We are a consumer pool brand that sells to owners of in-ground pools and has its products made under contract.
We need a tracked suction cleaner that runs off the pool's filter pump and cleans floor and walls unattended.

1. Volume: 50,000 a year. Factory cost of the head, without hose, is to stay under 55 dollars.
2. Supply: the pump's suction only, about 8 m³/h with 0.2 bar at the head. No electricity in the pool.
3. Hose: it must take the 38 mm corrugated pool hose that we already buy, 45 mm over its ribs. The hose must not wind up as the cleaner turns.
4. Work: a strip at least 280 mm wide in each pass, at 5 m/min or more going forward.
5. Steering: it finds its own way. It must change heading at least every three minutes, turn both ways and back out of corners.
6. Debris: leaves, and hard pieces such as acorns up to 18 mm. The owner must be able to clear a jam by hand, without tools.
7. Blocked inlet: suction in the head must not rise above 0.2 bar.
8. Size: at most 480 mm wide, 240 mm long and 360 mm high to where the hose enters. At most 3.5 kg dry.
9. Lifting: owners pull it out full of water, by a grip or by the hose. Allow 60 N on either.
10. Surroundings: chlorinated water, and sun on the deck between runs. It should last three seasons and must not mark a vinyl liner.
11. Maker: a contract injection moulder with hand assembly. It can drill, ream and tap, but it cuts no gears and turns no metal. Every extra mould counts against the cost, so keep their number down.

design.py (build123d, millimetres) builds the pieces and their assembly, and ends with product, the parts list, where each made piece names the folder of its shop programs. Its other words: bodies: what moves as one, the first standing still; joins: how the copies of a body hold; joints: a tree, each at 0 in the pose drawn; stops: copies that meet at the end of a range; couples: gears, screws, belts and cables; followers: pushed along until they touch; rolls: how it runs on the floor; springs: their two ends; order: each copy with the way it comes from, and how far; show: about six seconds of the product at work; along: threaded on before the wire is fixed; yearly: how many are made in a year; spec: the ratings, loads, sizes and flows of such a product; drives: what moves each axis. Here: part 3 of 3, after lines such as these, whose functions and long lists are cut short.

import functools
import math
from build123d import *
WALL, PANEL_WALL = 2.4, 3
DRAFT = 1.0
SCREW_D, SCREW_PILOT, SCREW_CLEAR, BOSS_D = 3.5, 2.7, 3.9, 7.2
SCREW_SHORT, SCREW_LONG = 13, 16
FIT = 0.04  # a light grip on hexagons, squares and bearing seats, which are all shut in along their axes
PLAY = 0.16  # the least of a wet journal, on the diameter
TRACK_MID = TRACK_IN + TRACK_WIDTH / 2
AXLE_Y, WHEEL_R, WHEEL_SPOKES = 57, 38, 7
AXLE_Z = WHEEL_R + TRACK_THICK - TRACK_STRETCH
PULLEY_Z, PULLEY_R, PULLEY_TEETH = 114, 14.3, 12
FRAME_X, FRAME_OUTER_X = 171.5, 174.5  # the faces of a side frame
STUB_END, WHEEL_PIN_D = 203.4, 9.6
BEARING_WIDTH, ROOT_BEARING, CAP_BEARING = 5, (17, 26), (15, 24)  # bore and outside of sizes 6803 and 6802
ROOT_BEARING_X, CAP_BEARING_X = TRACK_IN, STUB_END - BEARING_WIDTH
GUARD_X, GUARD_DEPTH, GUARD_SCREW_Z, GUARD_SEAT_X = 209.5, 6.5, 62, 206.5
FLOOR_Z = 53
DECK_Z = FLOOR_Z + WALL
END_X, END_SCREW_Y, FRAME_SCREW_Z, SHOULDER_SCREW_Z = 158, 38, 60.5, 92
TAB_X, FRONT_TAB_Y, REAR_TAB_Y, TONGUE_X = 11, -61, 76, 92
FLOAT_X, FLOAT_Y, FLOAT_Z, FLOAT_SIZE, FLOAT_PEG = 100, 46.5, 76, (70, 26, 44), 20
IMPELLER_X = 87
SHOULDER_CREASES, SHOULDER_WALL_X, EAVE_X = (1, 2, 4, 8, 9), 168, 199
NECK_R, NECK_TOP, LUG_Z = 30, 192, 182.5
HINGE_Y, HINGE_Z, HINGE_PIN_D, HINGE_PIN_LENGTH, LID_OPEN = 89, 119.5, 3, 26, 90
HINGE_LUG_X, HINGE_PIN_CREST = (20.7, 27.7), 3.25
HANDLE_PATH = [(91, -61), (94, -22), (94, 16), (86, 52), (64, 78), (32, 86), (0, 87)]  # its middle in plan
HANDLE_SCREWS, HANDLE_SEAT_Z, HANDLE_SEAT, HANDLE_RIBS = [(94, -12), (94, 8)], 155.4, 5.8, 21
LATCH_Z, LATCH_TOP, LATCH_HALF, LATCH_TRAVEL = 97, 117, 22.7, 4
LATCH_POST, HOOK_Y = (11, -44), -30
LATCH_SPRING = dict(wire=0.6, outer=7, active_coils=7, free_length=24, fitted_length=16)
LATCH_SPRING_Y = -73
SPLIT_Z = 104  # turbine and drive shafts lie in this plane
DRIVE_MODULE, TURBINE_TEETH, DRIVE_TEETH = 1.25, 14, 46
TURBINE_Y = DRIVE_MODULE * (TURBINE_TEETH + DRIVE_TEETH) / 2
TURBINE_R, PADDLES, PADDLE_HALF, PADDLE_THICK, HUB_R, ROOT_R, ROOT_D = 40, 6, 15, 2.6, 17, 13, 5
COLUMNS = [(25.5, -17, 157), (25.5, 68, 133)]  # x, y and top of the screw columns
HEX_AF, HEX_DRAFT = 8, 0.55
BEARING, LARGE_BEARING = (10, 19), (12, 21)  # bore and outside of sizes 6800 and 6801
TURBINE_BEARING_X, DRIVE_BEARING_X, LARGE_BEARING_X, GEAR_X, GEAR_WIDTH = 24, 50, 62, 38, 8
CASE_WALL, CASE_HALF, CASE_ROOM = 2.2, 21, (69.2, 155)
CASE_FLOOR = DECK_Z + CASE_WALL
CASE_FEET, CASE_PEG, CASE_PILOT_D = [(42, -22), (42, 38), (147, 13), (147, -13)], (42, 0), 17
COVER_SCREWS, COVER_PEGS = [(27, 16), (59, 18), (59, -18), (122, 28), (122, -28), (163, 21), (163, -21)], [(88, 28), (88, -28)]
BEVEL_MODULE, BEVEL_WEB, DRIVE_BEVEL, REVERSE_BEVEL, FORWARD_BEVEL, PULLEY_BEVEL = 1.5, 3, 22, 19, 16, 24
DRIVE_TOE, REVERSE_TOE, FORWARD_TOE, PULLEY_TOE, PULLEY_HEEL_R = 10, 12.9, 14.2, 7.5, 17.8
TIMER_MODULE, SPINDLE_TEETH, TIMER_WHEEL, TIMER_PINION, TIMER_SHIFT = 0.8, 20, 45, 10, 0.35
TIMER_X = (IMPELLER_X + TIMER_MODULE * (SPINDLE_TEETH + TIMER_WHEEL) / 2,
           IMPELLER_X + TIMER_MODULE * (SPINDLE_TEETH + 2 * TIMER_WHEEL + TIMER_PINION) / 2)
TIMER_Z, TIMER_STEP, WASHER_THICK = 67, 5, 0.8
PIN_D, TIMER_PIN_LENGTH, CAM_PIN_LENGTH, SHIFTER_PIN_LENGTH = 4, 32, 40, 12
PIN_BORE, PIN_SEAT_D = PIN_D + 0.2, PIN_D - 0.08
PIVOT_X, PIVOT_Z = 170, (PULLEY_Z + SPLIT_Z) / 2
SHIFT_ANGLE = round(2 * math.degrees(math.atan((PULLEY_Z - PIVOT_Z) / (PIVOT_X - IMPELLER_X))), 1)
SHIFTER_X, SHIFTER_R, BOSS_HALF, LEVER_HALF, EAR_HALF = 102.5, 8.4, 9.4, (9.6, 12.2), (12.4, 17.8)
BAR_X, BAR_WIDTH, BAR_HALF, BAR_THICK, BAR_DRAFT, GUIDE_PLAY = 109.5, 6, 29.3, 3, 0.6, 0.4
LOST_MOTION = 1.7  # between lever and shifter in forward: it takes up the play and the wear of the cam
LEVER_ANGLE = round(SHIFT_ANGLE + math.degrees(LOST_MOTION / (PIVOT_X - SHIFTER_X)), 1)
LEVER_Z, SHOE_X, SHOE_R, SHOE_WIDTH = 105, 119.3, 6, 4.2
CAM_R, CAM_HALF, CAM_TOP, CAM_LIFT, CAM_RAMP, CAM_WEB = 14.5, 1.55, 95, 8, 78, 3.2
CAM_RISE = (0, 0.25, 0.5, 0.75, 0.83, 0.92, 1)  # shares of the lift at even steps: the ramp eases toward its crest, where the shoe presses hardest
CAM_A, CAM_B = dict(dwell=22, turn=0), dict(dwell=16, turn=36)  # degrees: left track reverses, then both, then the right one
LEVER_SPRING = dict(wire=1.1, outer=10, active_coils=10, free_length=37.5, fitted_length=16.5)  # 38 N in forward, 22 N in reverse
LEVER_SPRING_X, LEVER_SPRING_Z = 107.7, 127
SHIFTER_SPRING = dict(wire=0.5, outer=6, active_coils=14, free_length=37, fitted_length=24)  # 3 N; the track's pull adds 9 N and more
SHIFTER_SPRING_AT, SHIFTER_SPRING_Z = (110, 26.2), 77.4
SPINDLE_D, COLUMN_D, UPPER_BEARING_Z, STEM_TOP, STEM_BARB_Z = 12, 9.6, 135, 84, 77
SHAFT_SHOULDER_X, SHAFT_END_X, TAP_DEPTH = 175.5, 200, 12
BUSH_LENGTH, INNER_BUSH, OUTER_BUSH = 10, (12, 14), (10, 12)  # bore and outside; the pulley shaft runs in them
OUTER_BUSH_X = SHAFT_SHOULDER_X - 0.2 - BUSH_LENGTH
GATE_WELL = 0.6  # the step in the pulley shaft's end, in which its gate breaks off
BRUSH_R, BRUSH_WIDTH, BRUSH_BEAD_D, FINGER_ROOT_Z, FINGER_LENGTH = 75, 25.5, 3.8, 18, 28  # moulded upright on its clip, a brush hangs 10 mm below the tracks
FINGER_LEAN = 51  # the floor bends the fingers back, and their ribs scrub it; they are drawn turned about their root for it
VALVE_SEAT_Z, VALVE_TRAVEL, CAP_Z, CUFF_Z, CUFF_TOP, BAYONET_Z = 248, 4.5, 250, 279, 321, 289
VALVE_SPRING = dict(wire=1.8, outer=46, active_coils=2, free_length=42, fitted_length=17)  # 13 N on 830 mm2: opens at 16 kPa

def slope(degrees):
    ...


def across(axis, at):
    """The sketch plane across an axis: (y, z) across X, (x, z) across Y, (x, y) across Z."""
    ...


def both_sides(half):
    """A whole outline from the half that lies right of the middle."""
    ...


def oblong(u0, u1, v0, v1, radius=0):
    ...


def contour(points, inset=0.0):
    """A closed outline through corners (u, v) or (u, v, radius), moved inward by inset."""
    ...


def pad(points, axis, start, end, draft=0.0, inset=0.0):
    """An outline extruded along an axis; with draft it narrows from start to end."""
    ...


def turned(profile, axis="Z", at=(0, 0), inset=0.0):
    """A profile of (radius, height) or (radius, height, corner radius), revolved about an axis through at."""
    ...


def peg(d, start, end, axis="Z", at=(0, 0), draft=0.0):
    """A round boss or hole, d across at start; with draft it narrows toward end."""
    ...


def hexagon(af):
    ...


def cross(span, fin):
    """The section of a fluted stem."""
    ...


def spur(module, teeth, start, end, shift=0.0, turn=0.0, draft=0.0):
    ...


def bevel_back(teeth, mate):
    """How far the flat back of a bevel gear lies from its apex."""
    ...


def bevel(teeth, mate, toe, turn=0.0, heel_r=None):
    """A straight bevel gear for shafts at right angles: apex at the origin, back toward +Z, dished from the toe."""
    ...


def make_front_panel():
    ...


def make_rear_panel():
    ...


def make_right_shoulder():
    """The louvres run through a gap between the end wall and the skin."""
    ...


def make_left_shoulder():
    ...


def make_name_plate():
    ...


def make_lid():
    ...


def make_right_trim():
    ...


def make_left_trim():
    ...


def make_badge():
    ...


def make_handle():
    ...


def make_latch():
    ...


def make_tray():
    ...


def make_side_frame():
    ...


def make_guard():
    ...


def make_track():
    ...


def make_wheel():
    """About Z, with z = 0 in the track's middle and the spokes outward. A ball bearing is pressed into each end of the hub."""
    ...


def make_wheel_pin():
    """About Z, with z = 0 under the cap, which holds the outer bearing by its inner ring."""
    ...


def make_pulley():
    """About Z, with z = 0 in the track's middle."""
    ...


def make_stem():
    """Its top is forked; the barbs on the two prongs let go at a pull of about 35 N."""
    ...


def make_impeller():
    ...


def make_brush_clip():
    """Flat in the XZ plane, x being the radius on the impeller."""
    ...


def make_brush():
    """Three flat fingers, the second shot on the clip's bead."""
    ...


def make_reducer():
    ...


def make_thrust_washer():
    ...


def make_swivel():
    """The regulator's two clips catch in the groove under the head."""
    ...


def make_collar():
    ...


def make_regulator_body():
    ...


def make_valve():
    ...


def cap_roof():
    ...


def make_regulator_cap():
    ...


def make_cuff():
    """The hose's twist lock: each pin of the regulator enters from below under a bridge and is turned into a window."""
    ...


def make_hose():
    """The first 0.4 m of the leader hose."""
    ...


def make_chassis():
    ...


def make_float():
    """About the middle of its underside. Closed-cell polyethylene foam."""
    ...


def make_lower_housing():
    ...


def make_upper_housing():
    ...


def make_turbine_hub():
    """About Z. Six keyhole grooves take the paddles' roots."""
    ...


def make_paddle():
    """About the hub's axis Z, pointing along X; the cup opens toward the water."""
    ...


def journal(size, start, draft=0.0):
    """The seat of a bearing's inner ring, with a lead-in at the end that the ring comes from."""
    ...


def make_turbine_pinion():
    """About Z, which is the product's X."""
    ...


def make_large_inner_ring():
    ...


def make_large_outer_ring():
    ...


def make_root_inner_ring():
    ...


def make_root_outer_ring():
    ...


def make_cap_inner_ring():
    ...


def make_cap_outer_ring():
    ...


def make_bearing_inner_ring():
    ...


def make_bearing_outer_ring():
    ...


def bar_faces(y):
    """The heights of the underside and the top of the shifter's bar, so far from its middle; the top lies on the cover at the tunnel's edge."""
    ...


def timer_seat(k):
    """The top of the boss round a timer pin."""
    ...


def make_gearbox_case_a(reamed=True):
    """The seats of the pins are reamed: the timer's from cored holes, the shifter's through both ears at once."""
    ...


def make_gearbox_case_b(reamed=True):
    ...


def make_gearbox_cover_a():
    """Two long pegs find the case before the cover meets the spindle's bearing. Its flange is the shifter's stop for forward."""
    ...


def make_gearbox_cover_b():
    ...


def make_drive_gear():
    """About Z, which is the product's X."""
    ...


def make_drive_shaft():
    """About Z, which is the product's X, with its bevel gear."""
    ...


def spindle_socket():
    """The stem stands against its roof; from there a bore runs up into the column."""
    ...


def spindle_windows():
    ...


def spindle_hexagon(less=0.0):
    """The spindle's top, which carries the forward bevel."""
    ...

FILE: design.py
def make_spindle():
    """With the timer's pinion and the reverse bevel; it stands on a ball bearing, and the impeller's stem plugs in from below."""
    back, shoulder = SPLIT_Z - bevel_back(REVERSE_BEVEL, DRIVE_BEVEL), spindle_hexagon().bounding_box().min.Z
    with BuildPart() as part:
        add(peg(SPINDLE_D - 0.6, CASE_FLOOR, FLOOR_Z + 3, draft=2))
        add(journal(LARGE_BEARING, CASE_FLOOR))
        add(peg(14.3, TIMER_Z - 1, CASE_FLOOR + BEARING_WIDTH, draft=DRAFT))
        add(spur(TIMER_MODULE, SPINDLE_TEETH, TIMER_Z + 4.1, TIMER_Z - 1, TIMER_SHIFT, draft=0.6))
        add(peg(SPINDLE_D, TIMER_Z, back))
        add(bevel(REVERSE_BEVEL, DRIVE_BEVEL, REVERSE_TOE).moved(Pos(0, 0, SPLIT_Z) * Rot(0, 180, 0)))
        add(peg(COLUMN_D, shoulder, back + 1, draft=-0.55))
        add(spindle_hexagon())
        add([spindle_socket(), peg(4.6, UPPER_BEARING_Z + BEARING_WIDTH, SPLIT_Z + 4, draft=0.55)], mode=Mode.SUBTRACT)
        add(spindle_windows(), mode=Mode.SUBTRACT)
    return part.part


def make_forward_bevel():
    """Its hub runs in the spindle's upper ball bearing."""
    with BuildPart() as part:
        add(bevel(FORWARD_BEVEL, PULLEY_BEVEL, FORWARD_TOE, 0.5).moved(Pos(0, 0, PULLEY_Z)))
        add(peg(14.6, PULLEY_Z + bevel_back(FORWARD_BEVEL, PULLEY_BEVEL), UPPER_BEARING_Z, draft=DRAFT))
        add(journal(LARGE_BEARING, 0).moved(Pos(0, 0, UPPER_BEARING_Z + BEARING_WIDTH) * Rot(0, 180, 0)))
        add(spindle_hexagon(FIT), mode=Mode.SUBTRACT)
    return part.part


def make_timer_gear():
    """The underside of its wheel lies at z = 0; the next wheel on the pin stands on a washer on its hub."""
    top = 2 * TIMER_STEP - WASHER_THICK
    with BuildPart() as part:
        add(spur(TIMER_MODULE, TIMER_WHEEL, 0, 4, -TIMER_SHIFT))
        add(turned(oblong(5.6, 14.6, 2.2, 5)), mode=Mode.SUBTRACT)
        add(spur(TIMER_MODULE, TIMER_PINION, 4, top - 0.2, TIMER_SHIFT, 0.5))
        add(peg(6.4, top - 0.2, top))
        add(peg(PIN_BORE, -1, 11), mode=Mode.SUBTRACT)
    return part.part


def cam(dwell, turn):
    """The last timer wheel with its face cam: high for forward, with one dip for reverse that reaches dwell degrees each way."""
    top = CAM_TOP - TIMER_Z - 3 * TIMER_STEP
    ramp = [(dwell + CAM_RAMP * k / (len(CAM_RISE) - 1), top + 0.2 - (CAM_LIFT + 0.2) * (1 - rise)) for k, rise in enumerate(CAM_RISE)]
    stations = [*[(-angle, z) for angle, z in ramp[::-1]], *ramp]
    with BuildPart() as part:
        add(spur(TIMER_MODULE, TIMER_WHEEL, 0, 4, -TIMER_SHIFT, 0.5))
        add(turned([(CAM_R - CAM_HALF - 0.15, 3), (CAM_R + CAM_HALF + 0.15, 3), (CAM_R + CAM_HALF, top), (CAM_R - CAM_HALF, top)]))
        add(Solid.make_loft([Rot(0, 0, turn + angle) * Plane.XZ.location * contour(oblong(7, 20, z, top + 2)) for angle, z in stations], ruled=True), mode=Mode.SUBTRACT)
        add(turned(oblong(4.2, CAM_R - CAM_HALF - 0.15, CAM_WEB, top, CAM_WEB / 4)), mode=Mode.SUBTRACT)
        add(peg(8.4, 4, top, draft=DRAFT))
        add(peg(PIN_BORE, -1, top + 1), mode=Mode.SUBTRACT)
    return part.part


def make_cam_a():
    return cam(**CAM_A)


def make_cam_b():
    return cam(**CAM_B)


def shifter_bores():
    """From the inner end the seat of one bush and the room round the shaft; from the outer end the seat of the other."""
    inner, outer, floor, end = (INNER_BUSH[1] - FIT) / 2, (OUTER_BUSH[1] - FIT) / 2, SHIFTER_X + BUSH_LENGTH, OUTER_BUSH_X + BUSH_LENGTH
    return [turned(profile, "X", (0, PULLEY_Z)) for profile in (
        [(0, SHIFTER_X), (inner + 0.3, SHIFTER_X), (inner, SHIFTER_X + 1), (inner, floor), (inner - 0.5, floor), (outer - 0.5, OUTER_BUSH_X), (0, OUTER_BUSH_X)],
        [(0, OUTER_BUSH_X), (outer, OUTER_BUSH_X), (outer, end - 1), (outer + 0.3, end), (0, end)])]


def make_shifter():
    """The boss that rocks the pulley shaft from one bevel to the other. The ends of its bar meet the two stops; its web is guided by the case's walls."""
    (under, top), web = bar_faces(0), (SHIFTER_X + 0.3, SHIFTER_X + 3.3)
    angle = [(web[0], top), (web[0], top - 8.5), (web[1], top - 8.5), (web[1], under), (BAR_X, under), (BAR_X, top)]
    with BuildPart() as part:
        add(turned([(0, SHIFTER_X), (SHIFTER_R, SHIFTER_X), (SHIFTER_R - 0.6, SHAFT_SHOULDER_X - 0.2), (0, SHAFT_SHOULDER_X - 0.2)], "X", (0, PULLEY_Z)))
        for way in (1, -1):
            add(peg(7.8, 0, way * BOSS_HALF, "Y", (PIVOT_X, PIVOT_Z), 0.6))
            add(pad(oblong(*web, under, PULLEY_Z), "Y", 0, way * 7, BAR_DRAFT))
            add(pad(angle, "Y", 0, way * (CASE_HALF - GUIDE_PLAY), BAR_DRAFT))
            add(pad(oblong(BAR_X - BAR_WIDTH / 2, BAR_X + BAR_WIDTH / 2, under, top), "Y", 0, way * BAR_HALF, BAR_DRAFT))
        add(shifter_bores(), mode=Mode.SUBTRACT)
        add([peg(PIN_BORE, way * BOSS_HALF, way * (BOSS_HALF - 3.3), "Y", (PIVOT_X, PIVOT_Z)) for way in (1, -1)], mode=Mode.SUBTRACT)
    return part.part


def lever_arch(wall=0.0):
    """The room under the lever's arch; the shifter's tube lies in it."""
    r, centre = LEVER_HALF[0] + wall, PULLEY_Z + SHIFTER_R + LOST_MOTION - LEVER_HALF[0]
    end = SHOE_X - SHOE_WIDTH / 2
    return peg(2 * r, 95, end, "X", (0, centre)) + pad(oblong(95, end + 0.2, -r - 0.2, r + 0.2), "Z", LEVER_Z - 4, centre + 0.6, 0.6)


def make_cam_lever(drilled=True):
    """Two arms on the shifter's pins. Its shoe rides on the cam; in the dip its spring takes it down, and its arch the shifter."""
    inner, outer = LEVER_HALF
    centre, low, end, bore = PULLEY_Z + SHIFTER_R + LOST_MOTION - inner, LEVER_Z - 3, PIVOT_X + 4.6, (LEVER_SPRING["outer"] - 2 * LEVER_SPRING["wire"]) / 2
    side = [(SHIFTER_X - 0.2, LEVER_Z + 1.2), (SHOE_X - 6, LEVER_Z + 1.2), (SHOE_X - 3, low), (SHOE_X + 2.5, low), (SHOE_X + 7, LEVER_Z - 0.6), (end, LEVER_Z - 0.2),
            (end - 0.2, PIVOT_Z + 4.6, 4.2), (SHOE_X - 3, centre), (SHOE_X - 6, LEVER_SPRING_Z), (SHIFTER_X + 0.1, LEVER_SPRING_Z)]
    apex = CAM_TOP - SHOE_R * (math.sqrt(2) - 1)
    shoe = pad(both_sides([(0, apex, SHOE_R), (low - apex, low), (inner + 1, low), (inner + 1, LEVER_Z), (0, LEVER_Z)]), "X", 110, 130)
    seat = [(0, centre), (LEVER_SPRING["outer"] / 2 + 0.2, centre), (LEVER_SPRING["outer"] / 2, LEVER_SPRING_Z), (bore, LEVER_SPRING_Z), (bore - 0.2, LEVER_SPRING_Z + 3),
            (bore - 1.1, LEVER_SPRING_Z + 8), (1.7, LEVER_SPRING_Z + 8), (1.5, LEVER_SPRING_Z - 0.5), (0, LEVER_SPRING_Z - 0.5)]
    with BuildPart() as part:
        add([pad(oblong(95, 180, -outer, outer), "Z", LEVER_Z, z, 0.6) for z in (centre + 0.6, low)])
        add(peg(2 * outer - 0.3, 95, SHOE_X, "X", (0, centre)))
        add(pad(side, "Y", -20, 20), mode=Mode.INTERSECT)
        add(turned(seat, at=(LEVER_SPRING_X, 0)))
        add([lever_arch(), *[pad(oblong(SHOE_X - SHOE_WIDTH / 2 - 0.2, 185, -inner, inner), "Z", LEVER_Z, z, -0.6) for z in (centre + 3, low - 1)]], mode=Mode.SUBTRACT)
        add(shoe & pad(oblong(SHOE_X - SHOE_WIDTH / 2, SHOE_X + SHOE_WIDTH / 2, -20, 20), "Z", LEVER_Z, 90, 0.6))
        if drilled:
            add(peg(PIN_BORE, -20, 20, "Y", (PIVOT_X, PIVOT_Z)), mode=Mode.SUBTRACT)
    return part.part


def make_pulley_shaft(tapped=True):
    """About Z, which is the product's X, with its bevel gear; the end is drilled and tapped M4."""
    inner, outer, less = (INNER_BUSH[0] - PLAY) / 2, (OUTER_BUSH[0] - PLAY) / 2, (BUSH_LENGTH + 0.5) * slope(0.55)
    with BuildPart() as part:
        add(bevel(PULLEY_BEVEL, FORWARD_BEVEL, PULLEY_TOE, heel_r=PULLEY_HEEL_R).moved(Pos(0, 0, IMPELLER_X)))
        add(peg(15.6, IMPELLER_X + bevel_back(PULLEY_BEVEL, FORWARD_BEVEL), SHIFTER_X - 0.1))
        add(turned([(0, SHIFTER_X - 0.1), (inner, SHIFTER_X - 0.1), (inner - less, SHIFTER_X + BUSH_LENGTH + 0.4), (outer, OUTER_BUSH_X - 0.3), (outer - less, SHAFT_SHOULDER_X), (0, SHAFT_SHOULDER_X)]))
        add(pad(hexagon(HEX_AF), "Z", SHAFT_SHOULDER_X, SHAFT_END_X, HEX_DRAFT))
        add(pad(oblong(1, HEX_AF, -HEX_AF, HEX_AF), "Z", SHAFT_END_X - GATE_WELL, SHAFT_END_X), mode=Mode.SUBTRACT)
        add(turned([(0, IMPELLER_X), (3.8, IMPELLER_X), (2.7, SHAFT_SHOULDER_X - 4), (1.35, SHAFT_SHOULDER_X - 1), (1.62, SHAFT_END_X), (0, SHAFT_END_X)]), mode=Mode.SUBTRACT)
        if tapped:
            add([peg(3.3, SHAFT_END_X - TAP_DEPTH - 4, SHAFT_END_X), peg(4, SHAFT_END_X - TAP_DEPTH, SHAFT_END_X)], mode=Mode.SUBTRACT)
    return part.part


# ---------------------------------------------------------------- Springs and standard parts
def spring(wire, outer, fitted_length, **_):
    with BuildPart() as part:
        add(turned(oblong(outer / 2 - wire, outer / 2, 0, fitted_length)))
    return part.part


def make_latch_spring():
    return spring(**LATCH_SPRING)


def make_shifter_spring():
    return spring(**SHIFTER_SPRING)


def make_lever_spring():
    return spring(**LEVER_SPRING)


def make_valve_spring():
    return spring(**VALVE_SPRING)


def pan_screw(d, length, head_d, head_height, point):
    with BuildPart() as part:
        add(turned([(0, -length), (d / 2 - point * 0.5, -length), (d / 2, point - length), (d / 2, 0), (head_d / 2, 0), (head_d / 2, head_height * 0.5), (head_d * 0.34, head_height), (0, head_height)]))
        add(Solid.make_loft([across("Z", z) * contour(cross(span, 0.9)) for z, span in ((head_height, head_d * 0.55), (0.8, 1.6))], ruled=True), mode=Mode.SUBTRACT)
    return part.part


def make_screw():
    return pan_screw(SCREW_D, SCREW_SHORT, 6.6, 2.9, 2.8)


def make_long_screw():
    return pan_screw(SCREW_D, SCREW_LONG, 6.6, 2.9, 2.8)


def make_pulley_screw():
    return pan_screw(4, 12, 8, 3.1, 0.5)


def dowel(d, length):
    with BuildPart() as part:
        Cylinder(d / 2, length, align=(Align.CENTER, Align.CENTER, Align.MIN))
        chamfer(part.edges().filter_by(GeomType.CIRCLE), d / 10)
    return part.part


def make_timer_pin():
    return dowel(PIN_D, TIMER_PIN_LENGTH)


def make_cam_pin():
    return dowel(PIN_D, CAM_PIN_LENGTH)


def make_shifter_pin():
    return dowel(PIN_D, SHIFTER_PIN_LENGTH)


def make_hinge_pin():
    """A half-length taper grooved pin, ISO 8745: the lid turns on its plain half, and the crests of its three grooves bite into the lug."""
    r, middle, end = HINGE_PIN_D / 2, HINGE_PIN_LENGTH / 2, HINGE_PIN_LENGTH
    crest = pad([(r - 0.3, middle), (r - 0.02, middle), (HINGE_PIN_CREST / 2, end - 0.3), (r - 0.3, end - 0.3)], "Y", -0.3, 0.3)
    groove = pad([(r + 0.3, middle), (r, middle), (r - 0.25, end), (r + 0.3, end)], "Y", -0.15, 0.15)
    with BuildPart() as part:
        add(dowel(HINGE_PIN_D, HINGE_PIN_LENGTH))
        for k in range(3):
            add(crest.moved(Rot(0, 0, 120 * k)))
            add(groove.moved(Rot(0, 0, 120 * k)), mode=Mode.SUBTRACT)
    return part.part


def bush(size):
    with BuildPart() as part:
        add(turned(oblong(size[0] / 2, size[1] / 2, 0, BUSH_LENGTH)))
        chamfer(part.edges().filter_by(GeomType.CIRCLE), 0.2)
    return part.part


def make_inner_bush():
    return bush(INNER_BUSH)


def make_outer_bush():
    return bush(OUTER_BUSH)


def make_washer():
    with BuildPart() as part:
        add(turned(oblong(2.15, 4.5, 0, WASHER_THICK)))
    return part.part


# ---------------------------------------------------------------- Assembly
SIDES = (Rot(0, 0, 0), Rot(0, 0, 180))  # the left side is the right one turned round


def along_x(x=0.0, y=0.0, z=0.0):
    """Lays a piece's Z along the product's X; its Y stays Y."""
    return Pos(x, y, z) * Rot(0, 90, 0)


def mirrored(spots):
    return [(side * x, *rest) for side in (1, -1) for x, *rest in spots]


if __name__ == "__main__":
    screw, long_screw, pulley_screw, washer = make_screw(), make_long_screw(), make_pulley_screw(), make_washer()
    inner_ring, outer_ring, timer_pin, shifter_pin = make_bearing_inner_ring(), make_bearing_outer_ring(), make_timer_pin(), make_shifter_pin()
    side_frame, guard, track, wheel, wheel_pin, pulley = make_side_frame(), make_guard(), make_track(), make_wheel(), make_wheel_pin(), make_pulley()
    paddle, turbine_pinion, drive_gear, drive_shaft = make_paddle(), make_turbine_pinion(), make_drive_gear(), make_drive_shaft()
    spindle, forward_bevel, timer_gear, shifter, pulley_shaft = make_spindle(), make_forward_bevel(), make_timer_gear(), make_shifter(), make_pulley_shaft()
    stem, impeller, brush, brush_clip, foam, shifter_spring = make_stem(), make_impeller(), make_brush(), make_brush_clip(), make_float(), make_shifter_spring()
    rotor, upward = Pos(0, TURBINE_Y, SPLIT_Z), Rot(180, 0, 0)
    spindles = [side * Pos(IMPELLER_X, 0, 0) for side in SIDES]
    wheel_ys = (-AXLE_Y, AXLE_Y, AXLE_Y, -AXLE_Y)
    axles = [(side, y) for side, y in zip((SIDES[0], SIDES[0], SIDES[1], SIDES[1]), wheel_ys)]
    bearings = [rotor * side * along_x(TURBINE_BEARING_X) for side in SIDES] + [side * along_x(DRIVE_BEARING_X, 0, SPLIT_Z) for side in SIDES]
    large_inner_ring, large_outer_ring, hinge_pin = make_large_inner_ring(), make_large_outer_ring(), make_hinge_pin()
    large_bearings = [side * place for place in (along_x(LARGE_BEARING_X, 0, SPLIT_Z), Pos(IMPELLER_X, 0, CASE_FLOOR), Pos(IMPELLER_X, 0, UPPER_BEARING_Z)) for side in SIDES]
    root_inner_ring, root_outer_ring, cap_inner_ring, cap_outer_ring = make_root_inner_ring(), make_root_outer_ring(), make_cap_inner_ring(), make_cap_outer_ring()
    cam_pin, cam_lever, lever_spring, inner_bush, outer_bush = make_cam_pin(), make_cam_lever(), make_lever_spring(), make_inner_bush(), make_outer_bush()
    timers = [side * Pos(TIMER_X[k % 2], 0, TIMER_Z + k * TIMER_STEP) * Rot(0, 0, 180 * k) for side in SIDES for k in range(3)]
    assembly = Compound(children=[
        Location() * make_chassis(),  # Chassis-1
        Location() * make_tray(),  # Tray-1
        Location() * make_front_panel(),  # Front panel-1
        Location() * make_rear_panel(),  # Rear panel-1
        Location() * make_right_shoulder(),  # Right shoulder-1
        Location() * make_left_shoulder(),  # Left shoulder-1
        Location() * make_name_plate(),  # Name plate-1
        *[side * side_frame for side in SIDES],  # Side frame
        *[side * guard for side in SIDES],  # Track guard
        *[side * Pos(TRACK_MID, 0, 0) * track for side in SIDES],  # Track
        *[side * along_x(TRACK_MID, y, AXLE_Z) * wheel for side, y in axles],  # Wheel
        *[side * along_x(ROOT_BEARING_X, y, AXLE_Z) * root_inner_ring for side, y in axles],  # Root bearing inner ring
        *[side * along_x(ROOT_BEARING_X, y, AXLE_Z) * root_outer_ring for side, y in axles],  # Root bearing outer ring
        *[side * along_x(CAP_BEARING_X, y, AXLE_Z) * cap_inner_ring for side, y in axles],  # Cap bearing inner ring
        *[side * along_x(CAP_BEARING_X, y, AXLE_Z) * cap_outer_ring for side, y in axles],  # Cap bearing outer ring
        *[side * along_x(STUB_END, y, AXLE_Z) * wheel_pin for side, y in axles],  # Wheel pin
        *[side * along_x(TRACK_MID, 0, PULLEY_Z) * pulley for side in SIDES],  # Pulley
        *[side * along_x(SHAFT_END_X + 3, 0, PULLEY_Z) * pulley_screw for side in SIDES],  # Pulley screw
        *[Pos(x, way * FLOAT_Y, FLOAT_Z) * foam for x in (FLOAT_X, -FLOAT_X) for way in (1, -1)],  # Float
        Location() * make_reducer(),  # Inlet reducer-1
        Location() * make_lower_housing(),  # Lower turbine housing-1
        rotor * along_x() * make_turbine_hub(),  # Turbine hub-1
        *[rotor * along_x() * Rot(0, 0, k * 360 / PADDLES) * paddle for k in range(PADDLES)],  # Turbine paddle
        *[rotor * side * along_x() * turbine_pinion for side in SIDES],  # Turbine pinion
        *[place * inner_ring for place in bearings],  # Bearing inner ring
        *[place * outer_ring for place in bearings],  # Bearing outer ring
        *[place * large_inner_ring for place in large_bearings],  # Large bearing inner ring
        *[place * large_outer_ring for place in large_bearings],  # Large bearing outer ring
        Location() * make_gearbox_case_a(),  # Gearbox case A-1
        Location() * make_gearbox_case_b(),  # Gearbox case B-1
        Location() * make_gearbox_cover_a(),  # Gearbox cover A-1
        Location() * make_gearbox_cover_b(),  # Gearbox cover B-1
        *[side * along_x(0, 0, SPLIT_Z) * drive_gear for side in SIDES],  # Drive gear
        *[side * along_x(0, 0, SPLIT_Z) * drive_shaft for side in SIDES],  # Drive shaft
        *[place * spindle for place in spindles],  # Spindle
        *[place * forward_bevel for place in spindles],  # Forward bevel
        *[side * Pos(TIMER_X[0], 0, DECK_Z) * timer_pin for side in SIDES],  # Timer pin
        *[side * Pos(TIMER_X[1], 0, DECK_Z) * cam_pin for side in SIDES],  # Cam pin
        *[side * Pos(TIMER_X[k % 2], 0, timer_seat(k)) * washer for side in SIDES for k in range(4)],  # Timer washer
        *[place * timer_gear for place in timers],  # Timer gear
        Pos(TIMER_X[1], 0, TIMER_Z + 3 * TIMER_STEP) * make_cam_a(),  # Steering cam A-1
        SIDES[1] * Pos(TIMER_X[1], 0, TIMER_Z + 3 * TIMER_STEP) * make_cam_b(),  # Steering cam B-1
        *[side * shifter for side in SIDES],  # Shifter
        *[side * along_x(SHIFTER_X, 0, PULLEY_Z) * inner_bush for side in SIDES],  # Inner bush
        *[side * along_x(OUTER_BUSH_X, 0, PULLEY_Z) * outer_bush for side in SIDES],  # Outer bush
        *[side * cam_lever for side in SIDES],  # Cam lever
        *[Pos(x, way * (BOSS_HALF - 3.2), PIVOT_Z) * Rot(-90 * way, 0, 0) * shifter_pin for x in (PIVOT_X, -PIVOT_X) for way in (1, -1)],  # Shifter pin
        *[Pos(x, y, SHIFTER_SPRING_Z) * shifter_spring for x, y in mirrored([SHIFTER_SPRING_AT])],  # Shifter spring
        *[side * Pos(LEVER_SPRING_X, 0, LEVER_SPRING_Z) * lever_spring for side in SIDES],  # Lever spring
        *[side * along_x(0, 0, PULLEY_Z) * pulley_shaft for side in SIDES],  # Pulley shaft
        *[place * stem for place in spindles],  # Impeller stem
        *[place * impeller for place in spindles],  # Impeller
        *[place * side * brush_clip for place in spindles for side in SIDES],  # Brush clip
        *[place * side * Pos(BRUSH_R, 0, FINGER_ROOT_Z) * Rot(way * FINGER_LEAN, 0, 0) * brush for place, way in zip(spindles, (1, -1)) for side in SIDES],  # Brush
        Location() * make_latch(),  # Latch-1
        Pos(0, LATCH_SPRING_Y, LATCH_Z + WALL / 2) * Rot(-90, 0, 0) * make_latch_spring(),  # Latch spring-1
        *[Pos(x, y, LATCH_Z + WALL + 0.3) * washer for x, y in mirrored([LATCH_POST])],  # Latch washer
        Location() * make_upper_housing(),  # Upper turbine housing-1
        *[Pos(0, HINGE_Y, HINGE_Z) * side * along_x(HINGE_LUG_X[1] - HINGE_PIN_LENGTH) * hinge_pin for side in SIDES],  # Hinge pin
        Location() * make_lid(),  # Lid-1
        Location() * make_right_trim(),  # Right lid trim-1
        Location() * make_left_trim(),  # Left lid trim-1
        Location() * make_badge(),  # Lid plate-1
        Location() * make_handle(),  # Handle-1
        Location() * make_thrust_washer(),  # Thrust washer-1
        Location() * make_swivel(),  # Swivel-1
        Location() * make_collar(),  # Swivel collar-1
        Location() * make_regulator_body(),  # Regulator body-1
        Location() * make_valve(),  # Regulator valve-1
        Pos(0, 0, VALVE_SEAT_Z + WALL) * make_valve_spring(),  # Valve spring-1
        Location() * make_regulator_cap(),  # Regulator cap-1
        Location() * make_cuff(),  # Hose cuff-1
        Location() * make_hose(),  # Hose-1
        *[Pos(x, y, FLOOR_Z - WALL) * upward * long_screw for x, y in mirrored(CASE_FEET)],  # Case screw
        *[Pos(x, y, SPLIT_Z + WALL) * screw for x, y in mirrored(COVER_SCREWS)],  # Cover screw
        *[Pos(x, y, SPLIT_Z) * screw for x, y, _ in mirrored(COLUMNS)],  # Housing screw
        *[Pos(x, y, LATCH_Z + WALL + 1.1) * screw for x, y in mirrored([LATCH_POST])],  # Latch screw
        *[Pos(x, y, top - WALL) * upward * screw for x, y, top in mirrored(COLUMNS)],  # Lid screw
        *[Pos(x, y, HANDLE_SEAT_Z - HANDLE_SEAT) * upward * screw for x, y in mirrored(HANDLE_SCREWS)],  # Handle screw
        *[Pos(x, y, FLOOR_Z - WALL) * upward * screw for y in (FRONT_TAB_Y, REAR_TAB_Y) for x in (TAB_X, -TAB_X)],  # Panel screw
        *[side * along_x(SHOULDER_WALL_X + WALL, y, SHOULDER_SCREW_Z) * screw for side in SIDES for y in (END_SCREW_Y, -END_SCREW_Y)],  # Shoulder screw
        *[side * along_x(FRAME_OUTER_X, y, FRAME_SCREW_Z) * screw for side in SIDES for y in (END_SCREW_Y, -END_SCREW_Y)],  # Frame screw
        *[side * along_x(GUARD_SEAT_X + WALL, 0, GUARD_SCREW_Z) * screw for side in SIDES],  # Guard screw
    ])


# ---------------------------------------------------------------- Product
NAVY, SILVER, GREY, DARK, BLUE, WHITE = "#2b3156 plastic", "#d0d2d5 plastic", "#b2b4b7 plastic", "#4a4c50 plastic", "#2f5bc4 plastic", "#eeeeea plastic"
BLACK, ACETAL, STAINLESS = "#303032 plastic", "acetal (POM)", "stainless steel 316"


def made(folder, material, finish, **more):
    return {"folder": folder, "material": material, "finish": finish, **more}


def bought(name, material=STAINLESS, finish="stainless steel", **more):
    return {"bought": name, "material": material, "finish": finish, **more}


def copies(name, *numbers):
    return [f"{name}-{n}" for n in numbers]


def ball_bearing(size, grams):
    return bought(f"plastic ball bearing {size[0]} x {size[1]} x {BEARING_WIDTH}, acetal races, glass balls", ACETAL, WHITE, grams=grams)


pieces = {
    "Chassis": made("chassis", "ASA", "#23252b plastic"),
    "Tray": made("tray", "PC", "clear"),
    "Front panel": made("front_panel", "ASA", NAVY),
    "Rear panel": made("rear_panel", "ASA", NAVY),
    "Right shoulder": made("right_shoulder", "ASA", NAVY),
    "Left shoulder": made("left_shoulder", "ASA", NAVY),
    "Name plate": made("name_plate", "ASA", SILVER),
    "Side frame": made("side_frame", "ASA", GREY),
    "Track guard": made("guard", "ASA", NAVY),
    "Track": made("track", "TPU", BLACK),  # 75 Shore A; all the TPU is a polyether grade, which bears pool water
    "Wheel": made("wheel", "ASA", GREY),
    "Wheel pin": made("wheel_pin", ACETAL, SILVER),
    "Pulley": made("pulley", ACETAL, BLACK),
    "Float": made("float", "foam", "#55585e plastic"),  # closed-cell polyethylene; the head is left about 180 g heavy in water
    "Inlet reducer": made("reducer", "PP", NAVY),
    "Lower turbine housing": made("lower_housing", "ABS", DARK),
    "Upper turbine housing": made("upper_housing", "ABS", DARK),
    "Turbine hub": made("turbine_hub", ACETAL, BLACK),
    "Turbine paddle": made("paddle", "TPU", GREY),  # 95 Shore A
    "Turbine pinion": made("turbine_pinion", ACETAL, WHITE),
    "Gearbox case A": made("gearbox_case_a", ACETAL, DARK),
    "Gearbox case B": made("gearbox_case_b", ACETAL, DARK),
    "Gearbox cover A": made("gearbox_cover_a", ACETAL, GREY),
    "Gearbox cover B": made("gearbox_cover_b", ACETAL, GREY),
    "Drive gear": made("drive_gear", ACETAL, WHITE),
    "Drive shaft": made("drive_shaft", ACETAL, WHITE),
    "Spindle": made("spindle", ACETAL, BLACK),
    "Forward bevel": made("forward_bevel", ACETAL, BLACK),

    "Timer gear": made("timer_gear", ACETAL, WHITE),
    "Steering cam A": made("cam_a", ACETAL, BLACK),
    "Steering cam B": made("cam_b", ACETAL, BLACK),
    "Shifter": made("shifter", "ABS", DARK),
    "Cam lever": made("cam_lever", "ABS", GREY),
    "Pulley shaft": made("pulley_shaft", ACETAL, WHITE),
    "Impeller stem": made("stem", ACETAL, DARK),
    "Impeller": made("impeller", "TPU", DARK),  # 95 Shore A
    "Brush clip": made("brush_clip", "ABS", GREY),
    "Brush": made("brush", "TPU", GREY),  # 80 Shore A
    "Latch": made("latch", ACETAL, SILVER),
    "Lid": made("lid", "ASA", NAVY),
    "Right lid trim": made("right_trim", "ASA", SILVER),
    "Left lid trim": made("left_trim", "ASA", SILVER),
    "Lid plate": made("badge", "ASA", SILVER),
    "Handle": made("handle", "PP", GREY),
    "Thrust washer": made("thrust_washer", "HDPE", WHITE),
    "Swivel": made("swivel", ACETAL, GREY),
    "Swivel collar": made("collar", ACETAL, GREY),
    "Regulator body": made("regulator_body", ACETAL, BLUE),
    "Regulator valve": made("valve", "PP", "#d9c531 plastic"),
    "Regulator cap": made("regulator_cap", ACETAL, BLUE),
    "Hose cuff": made("cuff", "HDPE", BLUE),
    "Latch spring": made("latch_spring", "stainless steel 304", "stainless steel"),
    "Shifter spring": made("shifter_spring", "stainless steel 304", "stainless steel"),
    "Lever spring": made("lever_spring", "stainless steel 304", "stainless steel"),
    "Valve spring": made("valve_spring", "stainless steel 304", "stainless steel"),
    "Hose": bought("corrugated polyethylene pool hose, 38 mm", "HDPE", "#86b9ea plastic", grams=75),
    "Bearing inner ring": ball_bearing(BEARING, 0.6),
    "Bearing outer ring": ball_bearing(BEARING, 1),
    "Large bearing inner ring": ball_bearing(LARGE_BEARING, 0.7),
    "Large bearing outer ring": ball_bearing(LARGE_BEARING, 1.2),
    "Root bearing inner ring": ball_bearing(ROOT_BEARING, 0.9),
    "Root bearing outer ring": ball_bearing(ROOT_BEARING, 1.6),
    "Cap bearing inner ring": ball_bearing(CAP_BEARING, 0.8),
    "Cap bearing outer ring": ball_bearing(CAP_BEARING, 1.4),
    **{name: bought(f"plain bearing bush {d} x {outside} x {BUSH_LENGTH}, ultra-high-molecular polyethylene", "HDPE", WHITE, grams=0.4) for name, (d, outside) in (("Inner bush", INNER_BUSH), ("Outer bush", OUTER_BUSH))},
    "Timer pin": bought(f"ISO2338 {PIN_D}x{TIMER_PIN_LENGTH}"),
    "Cam pin": bought(f"ISO2338 {PIN_D}x{CAM_PIN_LENGTH}"),
    "Shifter pin": bought(f"ISO2338 {PIN_D}x{SHIFTER_PIN_LENGTH}"),
    "Hinge pin": bought(f"half-length taper grooved pin ISO 8745 {HINGE_PIN_D} x {HINGE_PIN_LENGTH}, stainless", grams=1.4),
    "Latch washer": bought("ISO7089 M4"),
    "Timer washer": bought("ISO7089 M4"),
    "Pulley screw": bought("ISO7045 M4x12"),
    "Case screw": bought(f"TAPPING {SCREW_D}x{SCREW_LONG}"),
    **{f"{name} screw": bought(f"TAPPING {SCREW_D}x{SCREW_SHORT}") for name in ("Cover", "Housing", "Latch", "Lid", "Handle", "Panel", "Shoulder", "Frame", "Guard")},
}

bodies = {
    "frame": ["Chassis-1"],
    "turbine": ["Turbine hub-1", *copies("Turbine paddle", *range(1, PADDLES + 1)), *copies("Turbine pinion", 1, 2), *copies("Bearing inner ring", 1, 2)],
    "latch": ["Latch-1"],
    "lid": ["Lid-1", "Upper turbine housing-1", "Right lid trim-1", "Left lid trim-1", "Lid plate-1", "Handle-1", "Thrust washer-1", "Swivel collar-1",
            *copies("Lid screw", 1, 2, 3, 4), *copies("Handle screw", 1, 2, 3, 4)],
    "swivel": ["Swivel-1", "Regulator body-1", "Valve spring-1", "Regulator cap-1", "Hose cuff-1", "Hose-1"],
    "valve": ["Regulator valve-1"],
}
X, Z = [1, 0, 0], [0, 0, 1]


def hinge(name, at, axis, on="frame", **more):
    return {"name": name, "type": "hinge", "on": on, "moves": name, "at": at, "axis": axis, **more}


joints = [
    hinge("turbine", [0, TURBINE_Y, SPLIT_Z], [-1, 0, 0]),
    {"name": "latch", "type": "slide", "on": "frame", "moves": "latch", "at": [0, LATCH_POST[1], LATCH_Z + WALL / 2], "axis": [0, 1, 0], "range": [0, LATCH_TRAVEL]},
    hinge("lid", [0, HINGE_Y, HINGE_Z], [-1, 0, 0], range=[0, LID_OPEN], after={"latch": LATCH_TRAVEL}, holds_by="hand"),
    hinge("swivel", [0, 0, NECK_TOP + 4], Z, on="lid", holds_by="load"),
    {"name": "valve", "type": "slide", "on": "swivel", "moves": "valve", "at": [0, 0, 230], "axis": Z, "range": [0, VALVE_TRAVEL], "holds_by": "load"},
]
joins = [
    *[["Turbine paddle-%d" % n, "Turbine hub-1", "press"] for n in range(1, PADDLES + 1)],
    *[[f"Float-{n}", "Chassis-1", "press"] for n in (1, 2, 3, 4)],
    ["Name plate-1", "Right shoulder-1", "glue"], ["Lid plate-1", "Lid-1", "glue"],
    ["Right lid trim-1", "Lid-1", "glue"], ["Left lid trim-1", "Lid-1", "glue"],
    ["Inlet reducer-1", "Lower turbine housing-1", "snap"], *[[f"Hinge pin-{n}", "Lower turbine housing-1", "press"] for n in (1, 2)],
    ["Swivel collar-1", "Lid-1", "snap"], ["Regulator body-1", "Swivel-1", "snap"], ["Regulator cap-1", "Regulator body-1", "weld"],
    ["Hose cuff-1", "Regulator cap-1", "snap"],  # a twist lock, whose pins click over a bump
    ["Hose-1", "Hose cuff-1", "weld"],
]
couples, followers, wheels = [], [], []
springs = [
    {"copy": "Latch spring-1", "from": ["latch", [0, LATCH_SPRING_Y, LATCH_Z + WALL / 2]], "to": ["frame", [0, LATCH_SPRING_Y + LATCH_SPRING["fitted_length"], LATCH_Z + WALL / 2]]},
    {"copy": "Valve spring-1", "from": ["valve", [0, 0, VALVE_SEAT_Z + WALL]], "to": ["swivel", [0, 0, cap_roof()]]},
]
stops = [
    *[{"joint": "lid", "at": at, "between": ["Upper turbine housing-1", "Lower turbine housing-1"]} for at in (0, LID_OPEN)],
    *[{"joint": "latch", "at": at, "between": ["Latch-1", "Chassis-1"]} for at in (0, LATCH_TRAVEL)],
    {"joint": "valve", "at": 0, "between": ["Regulator valve-1", "Regulator body-1"]},
    {"joint": "valve", "at": VALVE_TRAVEL, "between": ["Regulator valve-1", "Regulator cap-1"]},
]
for n, side, hand, box in ((1, "right", 1, "A"), (2, "left", -1, "B")):
    shaft, spindle_joint, shift, lever, pulley_joint, cam_joint = (f"{side} {name}" for name in ("drive shaft", "spindle", "shifter", "cam lever", "pulley", "cam"))
    train, case = [*[(f"{side} timer {k + 1}", f"Timer gear-{3 * n - 2 + k}") for k in range(3)], (cam_joint, f"Steering cam {box}-1")], f"Gearbox case {box}-1"
    bodies |= {
        shaft: [f"Drive gear-{n}", f"Drive shaft-{n}", f"Bearing inner ring-{n + 2}", f"Large bearing inner ring-{n}"],
        spindle_joint: [f"Spindle-{n}", f"Forward bevel-{n}", *copies("Large bearing inner ring", n + 2, n + 4), f"Impeller stem-{n}", f"Impeller-{n}",
                        *copies("Brush clip", 2 * n - 1, 2 * n), *copies("Brush", 2 * n - 1, 2 * n)],
        **{name: [copy] for name, copy in train},
        lever: [f"Cam lever-{n}"],
        shift: [f"Shifter-{n}", f"Inner bush-{n}", f"Outer bush-{n}"],
        pulley_joint: [f"Pulley shaft-{n}", f"Pulley-{n}", f"Pulley screw-{n}"],
    }
    joints += [
        hinge(shaft, [hand * 58, 0, SPLIT_Z], X),
        hinge(spindle_joint, [hand * IMPELLER_X, 0, CASE_FLOOR + BEARING_WIDTH / 2], Z),
        *[hinge(name, [hand * TIMER_X[k % 2], 0, TIMER_Z + k * TIMER_STEP + 2], Z) for k, (name, _) in enumerate(train)],
        *[hinge(name, [hand * PIVOT_X, 0, PIVOT_Z], [0, -hand, 0], range=[0, angle]) for name, angle in ((lever, LEVER_ANGLE), (shift, SHIFT_ANGLE))],
        hinge(pulley_joint, [hand * 140, 0, PULLEY_Z], X, on=shift),
    ]
    couples += [
        {"follows": shaft, "drive": "turbine", "ratio": TURBINE_TEETH / DRIVE_TEETH, "between": [f"Drive gear-{n}", f"Turbine pinion-{n}"]},
        {"follows": spindle_joint, "drive": shaft, "ratio": -hand * DRIVE_BEVEL / REVERSE_BEVEL, "between": [f"Spindle-{n}", f"Drive shaft-{n}"]},
        # This is forward, as drawn. From 2.9 to 4.1 degrees of the shifter the pulley shaft runs free, and beyond that backward on the spindle's own bevel,
        # at REVERSE_BEVEL / PULLEY_BEVEL; a joint takes one couple, so only forward is listed
        {"follows": pulley_joint, "drive": spindle_joint, "ratio": -hand * FORWARD_BEVEL / PULLEY_BEVEL, "between": [f"Pulley shaft-{n}", f"Forward bevel-{n}"]},
        *[{"follows": name, "drive": driver, "ratio": -(TIMER_PINION if k else SPINDLE_TEETH) / TIMER_WHEEL, "between": [copy, driving]}
          for k, ((name, copy), (driver, driving)) in enumerate(zip(train, [(spindle_joint, f"Spindle-{n}"), *train]))],
    ]
    # The lever's arch pushes the shifter into reverse and its shoe lifts it out again; the shifter's own spring then lays it on its stop
    followers += [{"joint": lever, "between": [f"Cam lever-{n}", train[-1][1]], "toward": 1}, {"joint": shift, "between": [f"Shifter-{n}", f"Cam lever-{n}"], "pushed": True}]
    stops += [{"joint": shift, "at": 0, "between": [f"Shifter-{n}", f"Gearbox cover {box}-1"]}, {"joint": shift, "at": SHIFT_ANGLE, "between": [f"Shifter-{n}", case]}]
    for copy, (x, y), z, size, low, high in ((f"Lever spring-{n}", (LEVER_SPRING_X, 0), LEVER_SPRING_Z, LEVER_SPRING, lever, "frame"),
                                             (f"Shifter spring-{n}", SHIFTER_SPRING_AT, SHIFTER_SPRING_Z, SHIFTER_SPRING, "frame", shift)):
        springs.append({"copy": copy, "from": [low, [hand * x, y, z]], "to": [high, [hand * x, y, z + size["fitted_length"]]]})
    joins += [
        [f"Impeller-{n}", f"Impeller stem-{n}", "overmould"], [f"Impeller stem-{n}", f"Spindle-{n}", "snap"],
        *[[copy, case, "press"] for copy in (f"Timer pin-{n}", f"Cam pin-{n}", *copies("Shifter pin", 2 * n - 1, 2 * n))],
        [f"Inner bush-{n}", f"Shifter-{n}", "press"], [f"Outer bush-{n}", f"Shifter-{n}", "press"],
        # These fits may come out line to line: flats carry the gears' torque, and gears and rings are shut in along their axes
        [f"Turbine pinion-{n}", "Turbine hub-1", "press"], [f"Drive gear-{n}", f"Drive shaft-{n}", "press"], [f"Forward bevel-{n}", f"Spindle-{n}", "press"],
        [f"Bearing inner ring-{n}", f"Turbine pinion-{n}", "press"], [f"Bearing inner ring-{n + 2}", f"Drive shaft-{n}", "press"],
        *[[f"Large bearing inner ring-{n + 2 * k}", f"{name}-{n}", "press"] for k, name in enumerate(("Drive shaft", "Spindle", "Forward bevel"))],
    ]
    for k, end, y in ((2 * n - 1, "front", -AXLE_Y), (2 * n, "rear", AXLE_Y)):
        name, rings = f"{side} {end} wheel", [f"Root bearing outer ring-{k}", f"Cap bearing outer ring-{k}"]
        bodies[name] = [f"Wheel-{k}", *rings]
        joints.append(hinge(name, [hand * TRACK_MID, y, AXLE_Z], X))
        couples.append({"follows": name, "drive": pulley_joint, "between": [f"Wheel-{k}", f"Pulley-{n}"], "belt": f"Track-{n}"})
        wheels.append([name, f"Wheel-{k}"])
        joins += [[f"Wheel pin-{k}", f"Side frame-{n}", "snap"], *[[ring, f"Wheel-{k}", "press"] for ring in rings],
                  [f"Brush clip-{k}", f"Impeller-{n}", "snap"], [f"Brush-{k}", f"Brush clip-{k}", "overmould"]]

UP, DOWN, FRONT, REAR, OUT = [0, 0, 1], [0, 0, -1], [0, -1, 0], [0, 1, 0], {1: [1, 0, 0], 2: [-1, 0, 0]}


def put(names, way=None, travel=None, **more):
    return {"put": [names] if isinstance(names, str) else names, **({"from": way, "travel": travel} if way else {}), **more}


def group(name, *steps):
    return {"group": name, "steps": list(steps)}


def bearing(n, way, travel, name="Bearing"):
    return put([f"{name} inner ring-{n}", f"{name} outer ring-{n}"], way, travel)


def every(name, count):
    return copies(name, *range(1, count + 1))


order = [
    put("Chassis-1"),
    put(["Gearbox case A-1", "Gearbox case B-1"], UP, 70),
    put("Tray-1", DOWN, 50),
    put(every("Case screw", 2 * len(CASE_FEET)), DOWN, 50),
    put("Lower turbine housing-1", UP, 70),
    put(every("Housing screw", 2 * len(COLUMNS)), UP, 30),
    put([*every("Timer pin", 2), *every("Cam pin", 2)], UP, 60),
    *[bearing(n + 2, UP, 60, "Large bearing") for n in (1, 2)],
    *[step for k, wheel in enumerate((copies("Timer gear", 1, 4), copies("Timer gear", 2, 5), copies("Timer gear", 3, 6), ["Steering cam A-1", "Steering cam B-1"]), 1)
      for step in (put(copies("Timer washer", k, k + 4), UP, 50), put(wheel, UP, 50))],
    put(every("Spindle", 2), UP, 70),
    put(every("Shifter spring", 2), UP, 40),
    *[step for n in (1, 2) for step in (
        group(f"drive {n}", put(f"Drive shaft-{n}"), bearing(n, OUT[3 - n], 45, "Large bearing"), bearing(n + 2, OUT[3 - n], 30), put(f"Drive gear-{n}", OUT[3 - n], 25)),
        put(f"@drive {n}", UP, 80),
        group(f"shifter {n}", put(f"Shifter-{n}"), put(f"Inner bush-{n}", OUT[3 - n], 15), put(f"Outer bush-{n}", OUT[n], 15),
              put(f"Cam lever-{n}", OUT[n], 80), put(f"Pulley shaft-{n}", OUT[3 - n], 110)),
        put(f"@shifter {n}", UP, 55), put(f"Shifter pin-{2 * n - 1}", REAR, 30), put(f"Shifter pin-{2 * n}", FRONT, 30),
        group(f"head {n}", put(f"Forward bevel-{n}"), bearing(n + 4, UP, 10, "Large bearing")), put(f"@head {n}", UP, 25))],
    put(every("Lever spring", 2), UP, 25),
    put(["Gearbox cover A-1", "Gearbox cover B-1"], UP, 60),
    put(every("Cover screw", 2 * len(COVER_SCREWS)), UP, 55),
    put(every("Float", 4), UP, 95),
    group("latch", put("Latch-1"), put("Latch spring-1", REAR, 3)),
    put("@latch", UP, 55),
    put(every("Latch washer", 2), UP, 50),
    put(every("Latch screw", 2), UP, 60),
    put("Front panel-1", FRONT, 130),
    # The turbine goes in, and comes out again, through the lid's opening; only the shut lid keeps it in its seats
    *[group(f"stub {n}", put(f"Turbine pinion-{n}"), bearing(n, OUT[3 - n], 30)) for n in (1, 2)],
    group("turbine", put("Turbine hub-1"), put(every("Turbine paddle", PADDLES), OUT[1], 50), *[put(f"@stub {n}", OUT[n], 25) for n in (1, 2)]),
    put("@turbine", UP, 90),
    group("lid", put("Lid-1"), put(["Right lid trim-1", "Left lid trim-1"], FRONT, 45), put("Lid plate-1", UP, 40), put("Handle-1", UP, 60), put(every("Handle screw", 4), DOWN, 70),
          put("Upper turbine housing-1", DOWN, 100), put(every("Lid screw", 4), DOWN, 75),
          put("Thrust washer-1", UP, 20), put("Swivel-1", UP, 20), put("Swivel collar-1", UP, 50)),
    put("@lid", UP, 60, aside={"Latch-1": [0, LATCH_TRAVEL, 0]}),
    *[put(f"Hinge pin-{n}", OUT[n], 200) for n in (1, 2)],
    put("Rear panel-1", REAR, 110),
    put(every("Panel screw", 4), DOWN, 50),
    *[step for n, hand in ((1, "Right"), (2, "Left")) for step in (
        put(f"{hand} shoulder-1", OUT[n], 140), put(copies("Shoulder screw", 2 * n - 1, 2 * n), OUT[n], 50),
        put(f"Side frame-{n}", OUT[n], 50), put(copies("Frame screw", 2 * n - 1, 2 * n), OUT[n], 55),
        *[step for k in (2 * n - 1, 2 * n) for step in (
            group(f"wheel {k}", put(f"Wheel-{k}"), bearing(k, OUT[3 - n], 10, "Root bearing"), bearing(k, OUT[n], 15, "Cap bearing")), put(f"@wheel {k}", OUT[n], 45))],
        put(copies("Wheel pin", 2 * n - 1, 2 * n), OUT[n], 50),
        put(f"Pulley-{n}", OUT[n], 40), put(f"Pulley screw-{n}", OUT[n], 25),
        put(f"Track-{n}", in_place="opened"),  # it is endless, and is stretched over the wheels
        put(f"Track guard-{n}", OUT[n], 45), put(f"Guard screw-{n}", OUT[n], 25))],
    put("Name plate-1", FRONT, 50),
    put("Inlet reducer-1", DOWN, 70),
    # The impeller is injected round its stem, and a brush round its clip, in a second mould
    *[step for n in (1, 2) for step in (group(f"impeller {n}", put(f"Impeller stem-{n}"), put(f"Impeller-{n}", in_place="poured")), put(f"@impeller {n}", DOWN, 95))],
    *[step for k in (1, 2, 3, 4) for step in (group(f"brush {k}", put(f"Brush clip-{k}"), put(f"Brush-{k}", in_place="poured")), put(f"@brush {k}", DOWN, 45))],
    group("regulator", put("Regulator body-1"), put("Regulator valve-1", UP, 35), put("Valve spring-1", UP, 20), put("Regulator cap-1", UP, 25)),
    put("@regulator", UP, 25),
    group("hose", put("Hose cuff-1"), put("Hose-1", UP, 20)),
    put("@hose", UP, 35, turn={"at": [0, 0, BAYONET_Z], "axis": Z, "angle": -25}),
]

product = {
    "name": "Tracked suction pool cleaner",
    "yearly": 50000,
    "pieces": pieces,
    "bodies": bodies,
    "joins": joins,
    "joints": joints,
    "couples": couples,
    "followers": followers,
    "springs": springs,
    "stops": stops,
    "rolls": {"along": FRONT, "wheels": wheels, "driven_by": "right front wheel"},  # it runs on the tracks under these wheels
    # The only supply is the pool pump's water, about 8 m3/h; there is no electric part. The reducer's 550 mm2 make it a jet of 4 m/s, which meets the paddles
    # 28 mm from their axis: 2.2 kg/s x 4 m/s x 28 mm = 0.25 N m at stall, and 0.2 N m at 280 rpm, of which half is counted on. Without the reducer it is 0.4 of that.
    "drives": [{"joint": "turbine", "by": ["Lower turbine housing-1", "Turbine paddle-1"], "rated": 0.1, "peak": 0.25, "speed": 1690}],
    "order": order,
    "show": [
        {"move": {"turbine": 3600, "swivel": 60, "valve": VALVE_TRAVEL}, "seconds": 3, "steady": True},
        {"move": {"swivel": 0, "valve": 0, "latch": LATCH_TRAVEL}, "seconds": 0.6},
        {"move": {"lid": LID_OPEN}, "seconds": 1},
        {"move": {"turbine": 3960}, "seconds": 0.8},
        {"move": {"lid": 0}, "seconds": 0.8},
        {"move": {"latch": 0}, "seconds": 0.2},
    ],
    "spec": {
        "grams": 3000,
        "use": "outdoor, wet",
        "flows": [{"of": "water", "bar": 0.2, "in": [0, 8, FLOOR_Z - 1], "out": [0, 0, CUFF_TOP + 20]}],  # the soft paddles bend aside for debris
        "loads": [{"on": "Handle-1", "newtons": 60, "way": UP, "at": [0, HANDLE_PATH[-1][1], 188]},  # the flooded head is lifted out by its handle or its hose
                  {"on": "Hose cuff-1", "newtons": 60, "way": UP, "at": [0, 0, CUFF_TOP]}],
    },
}
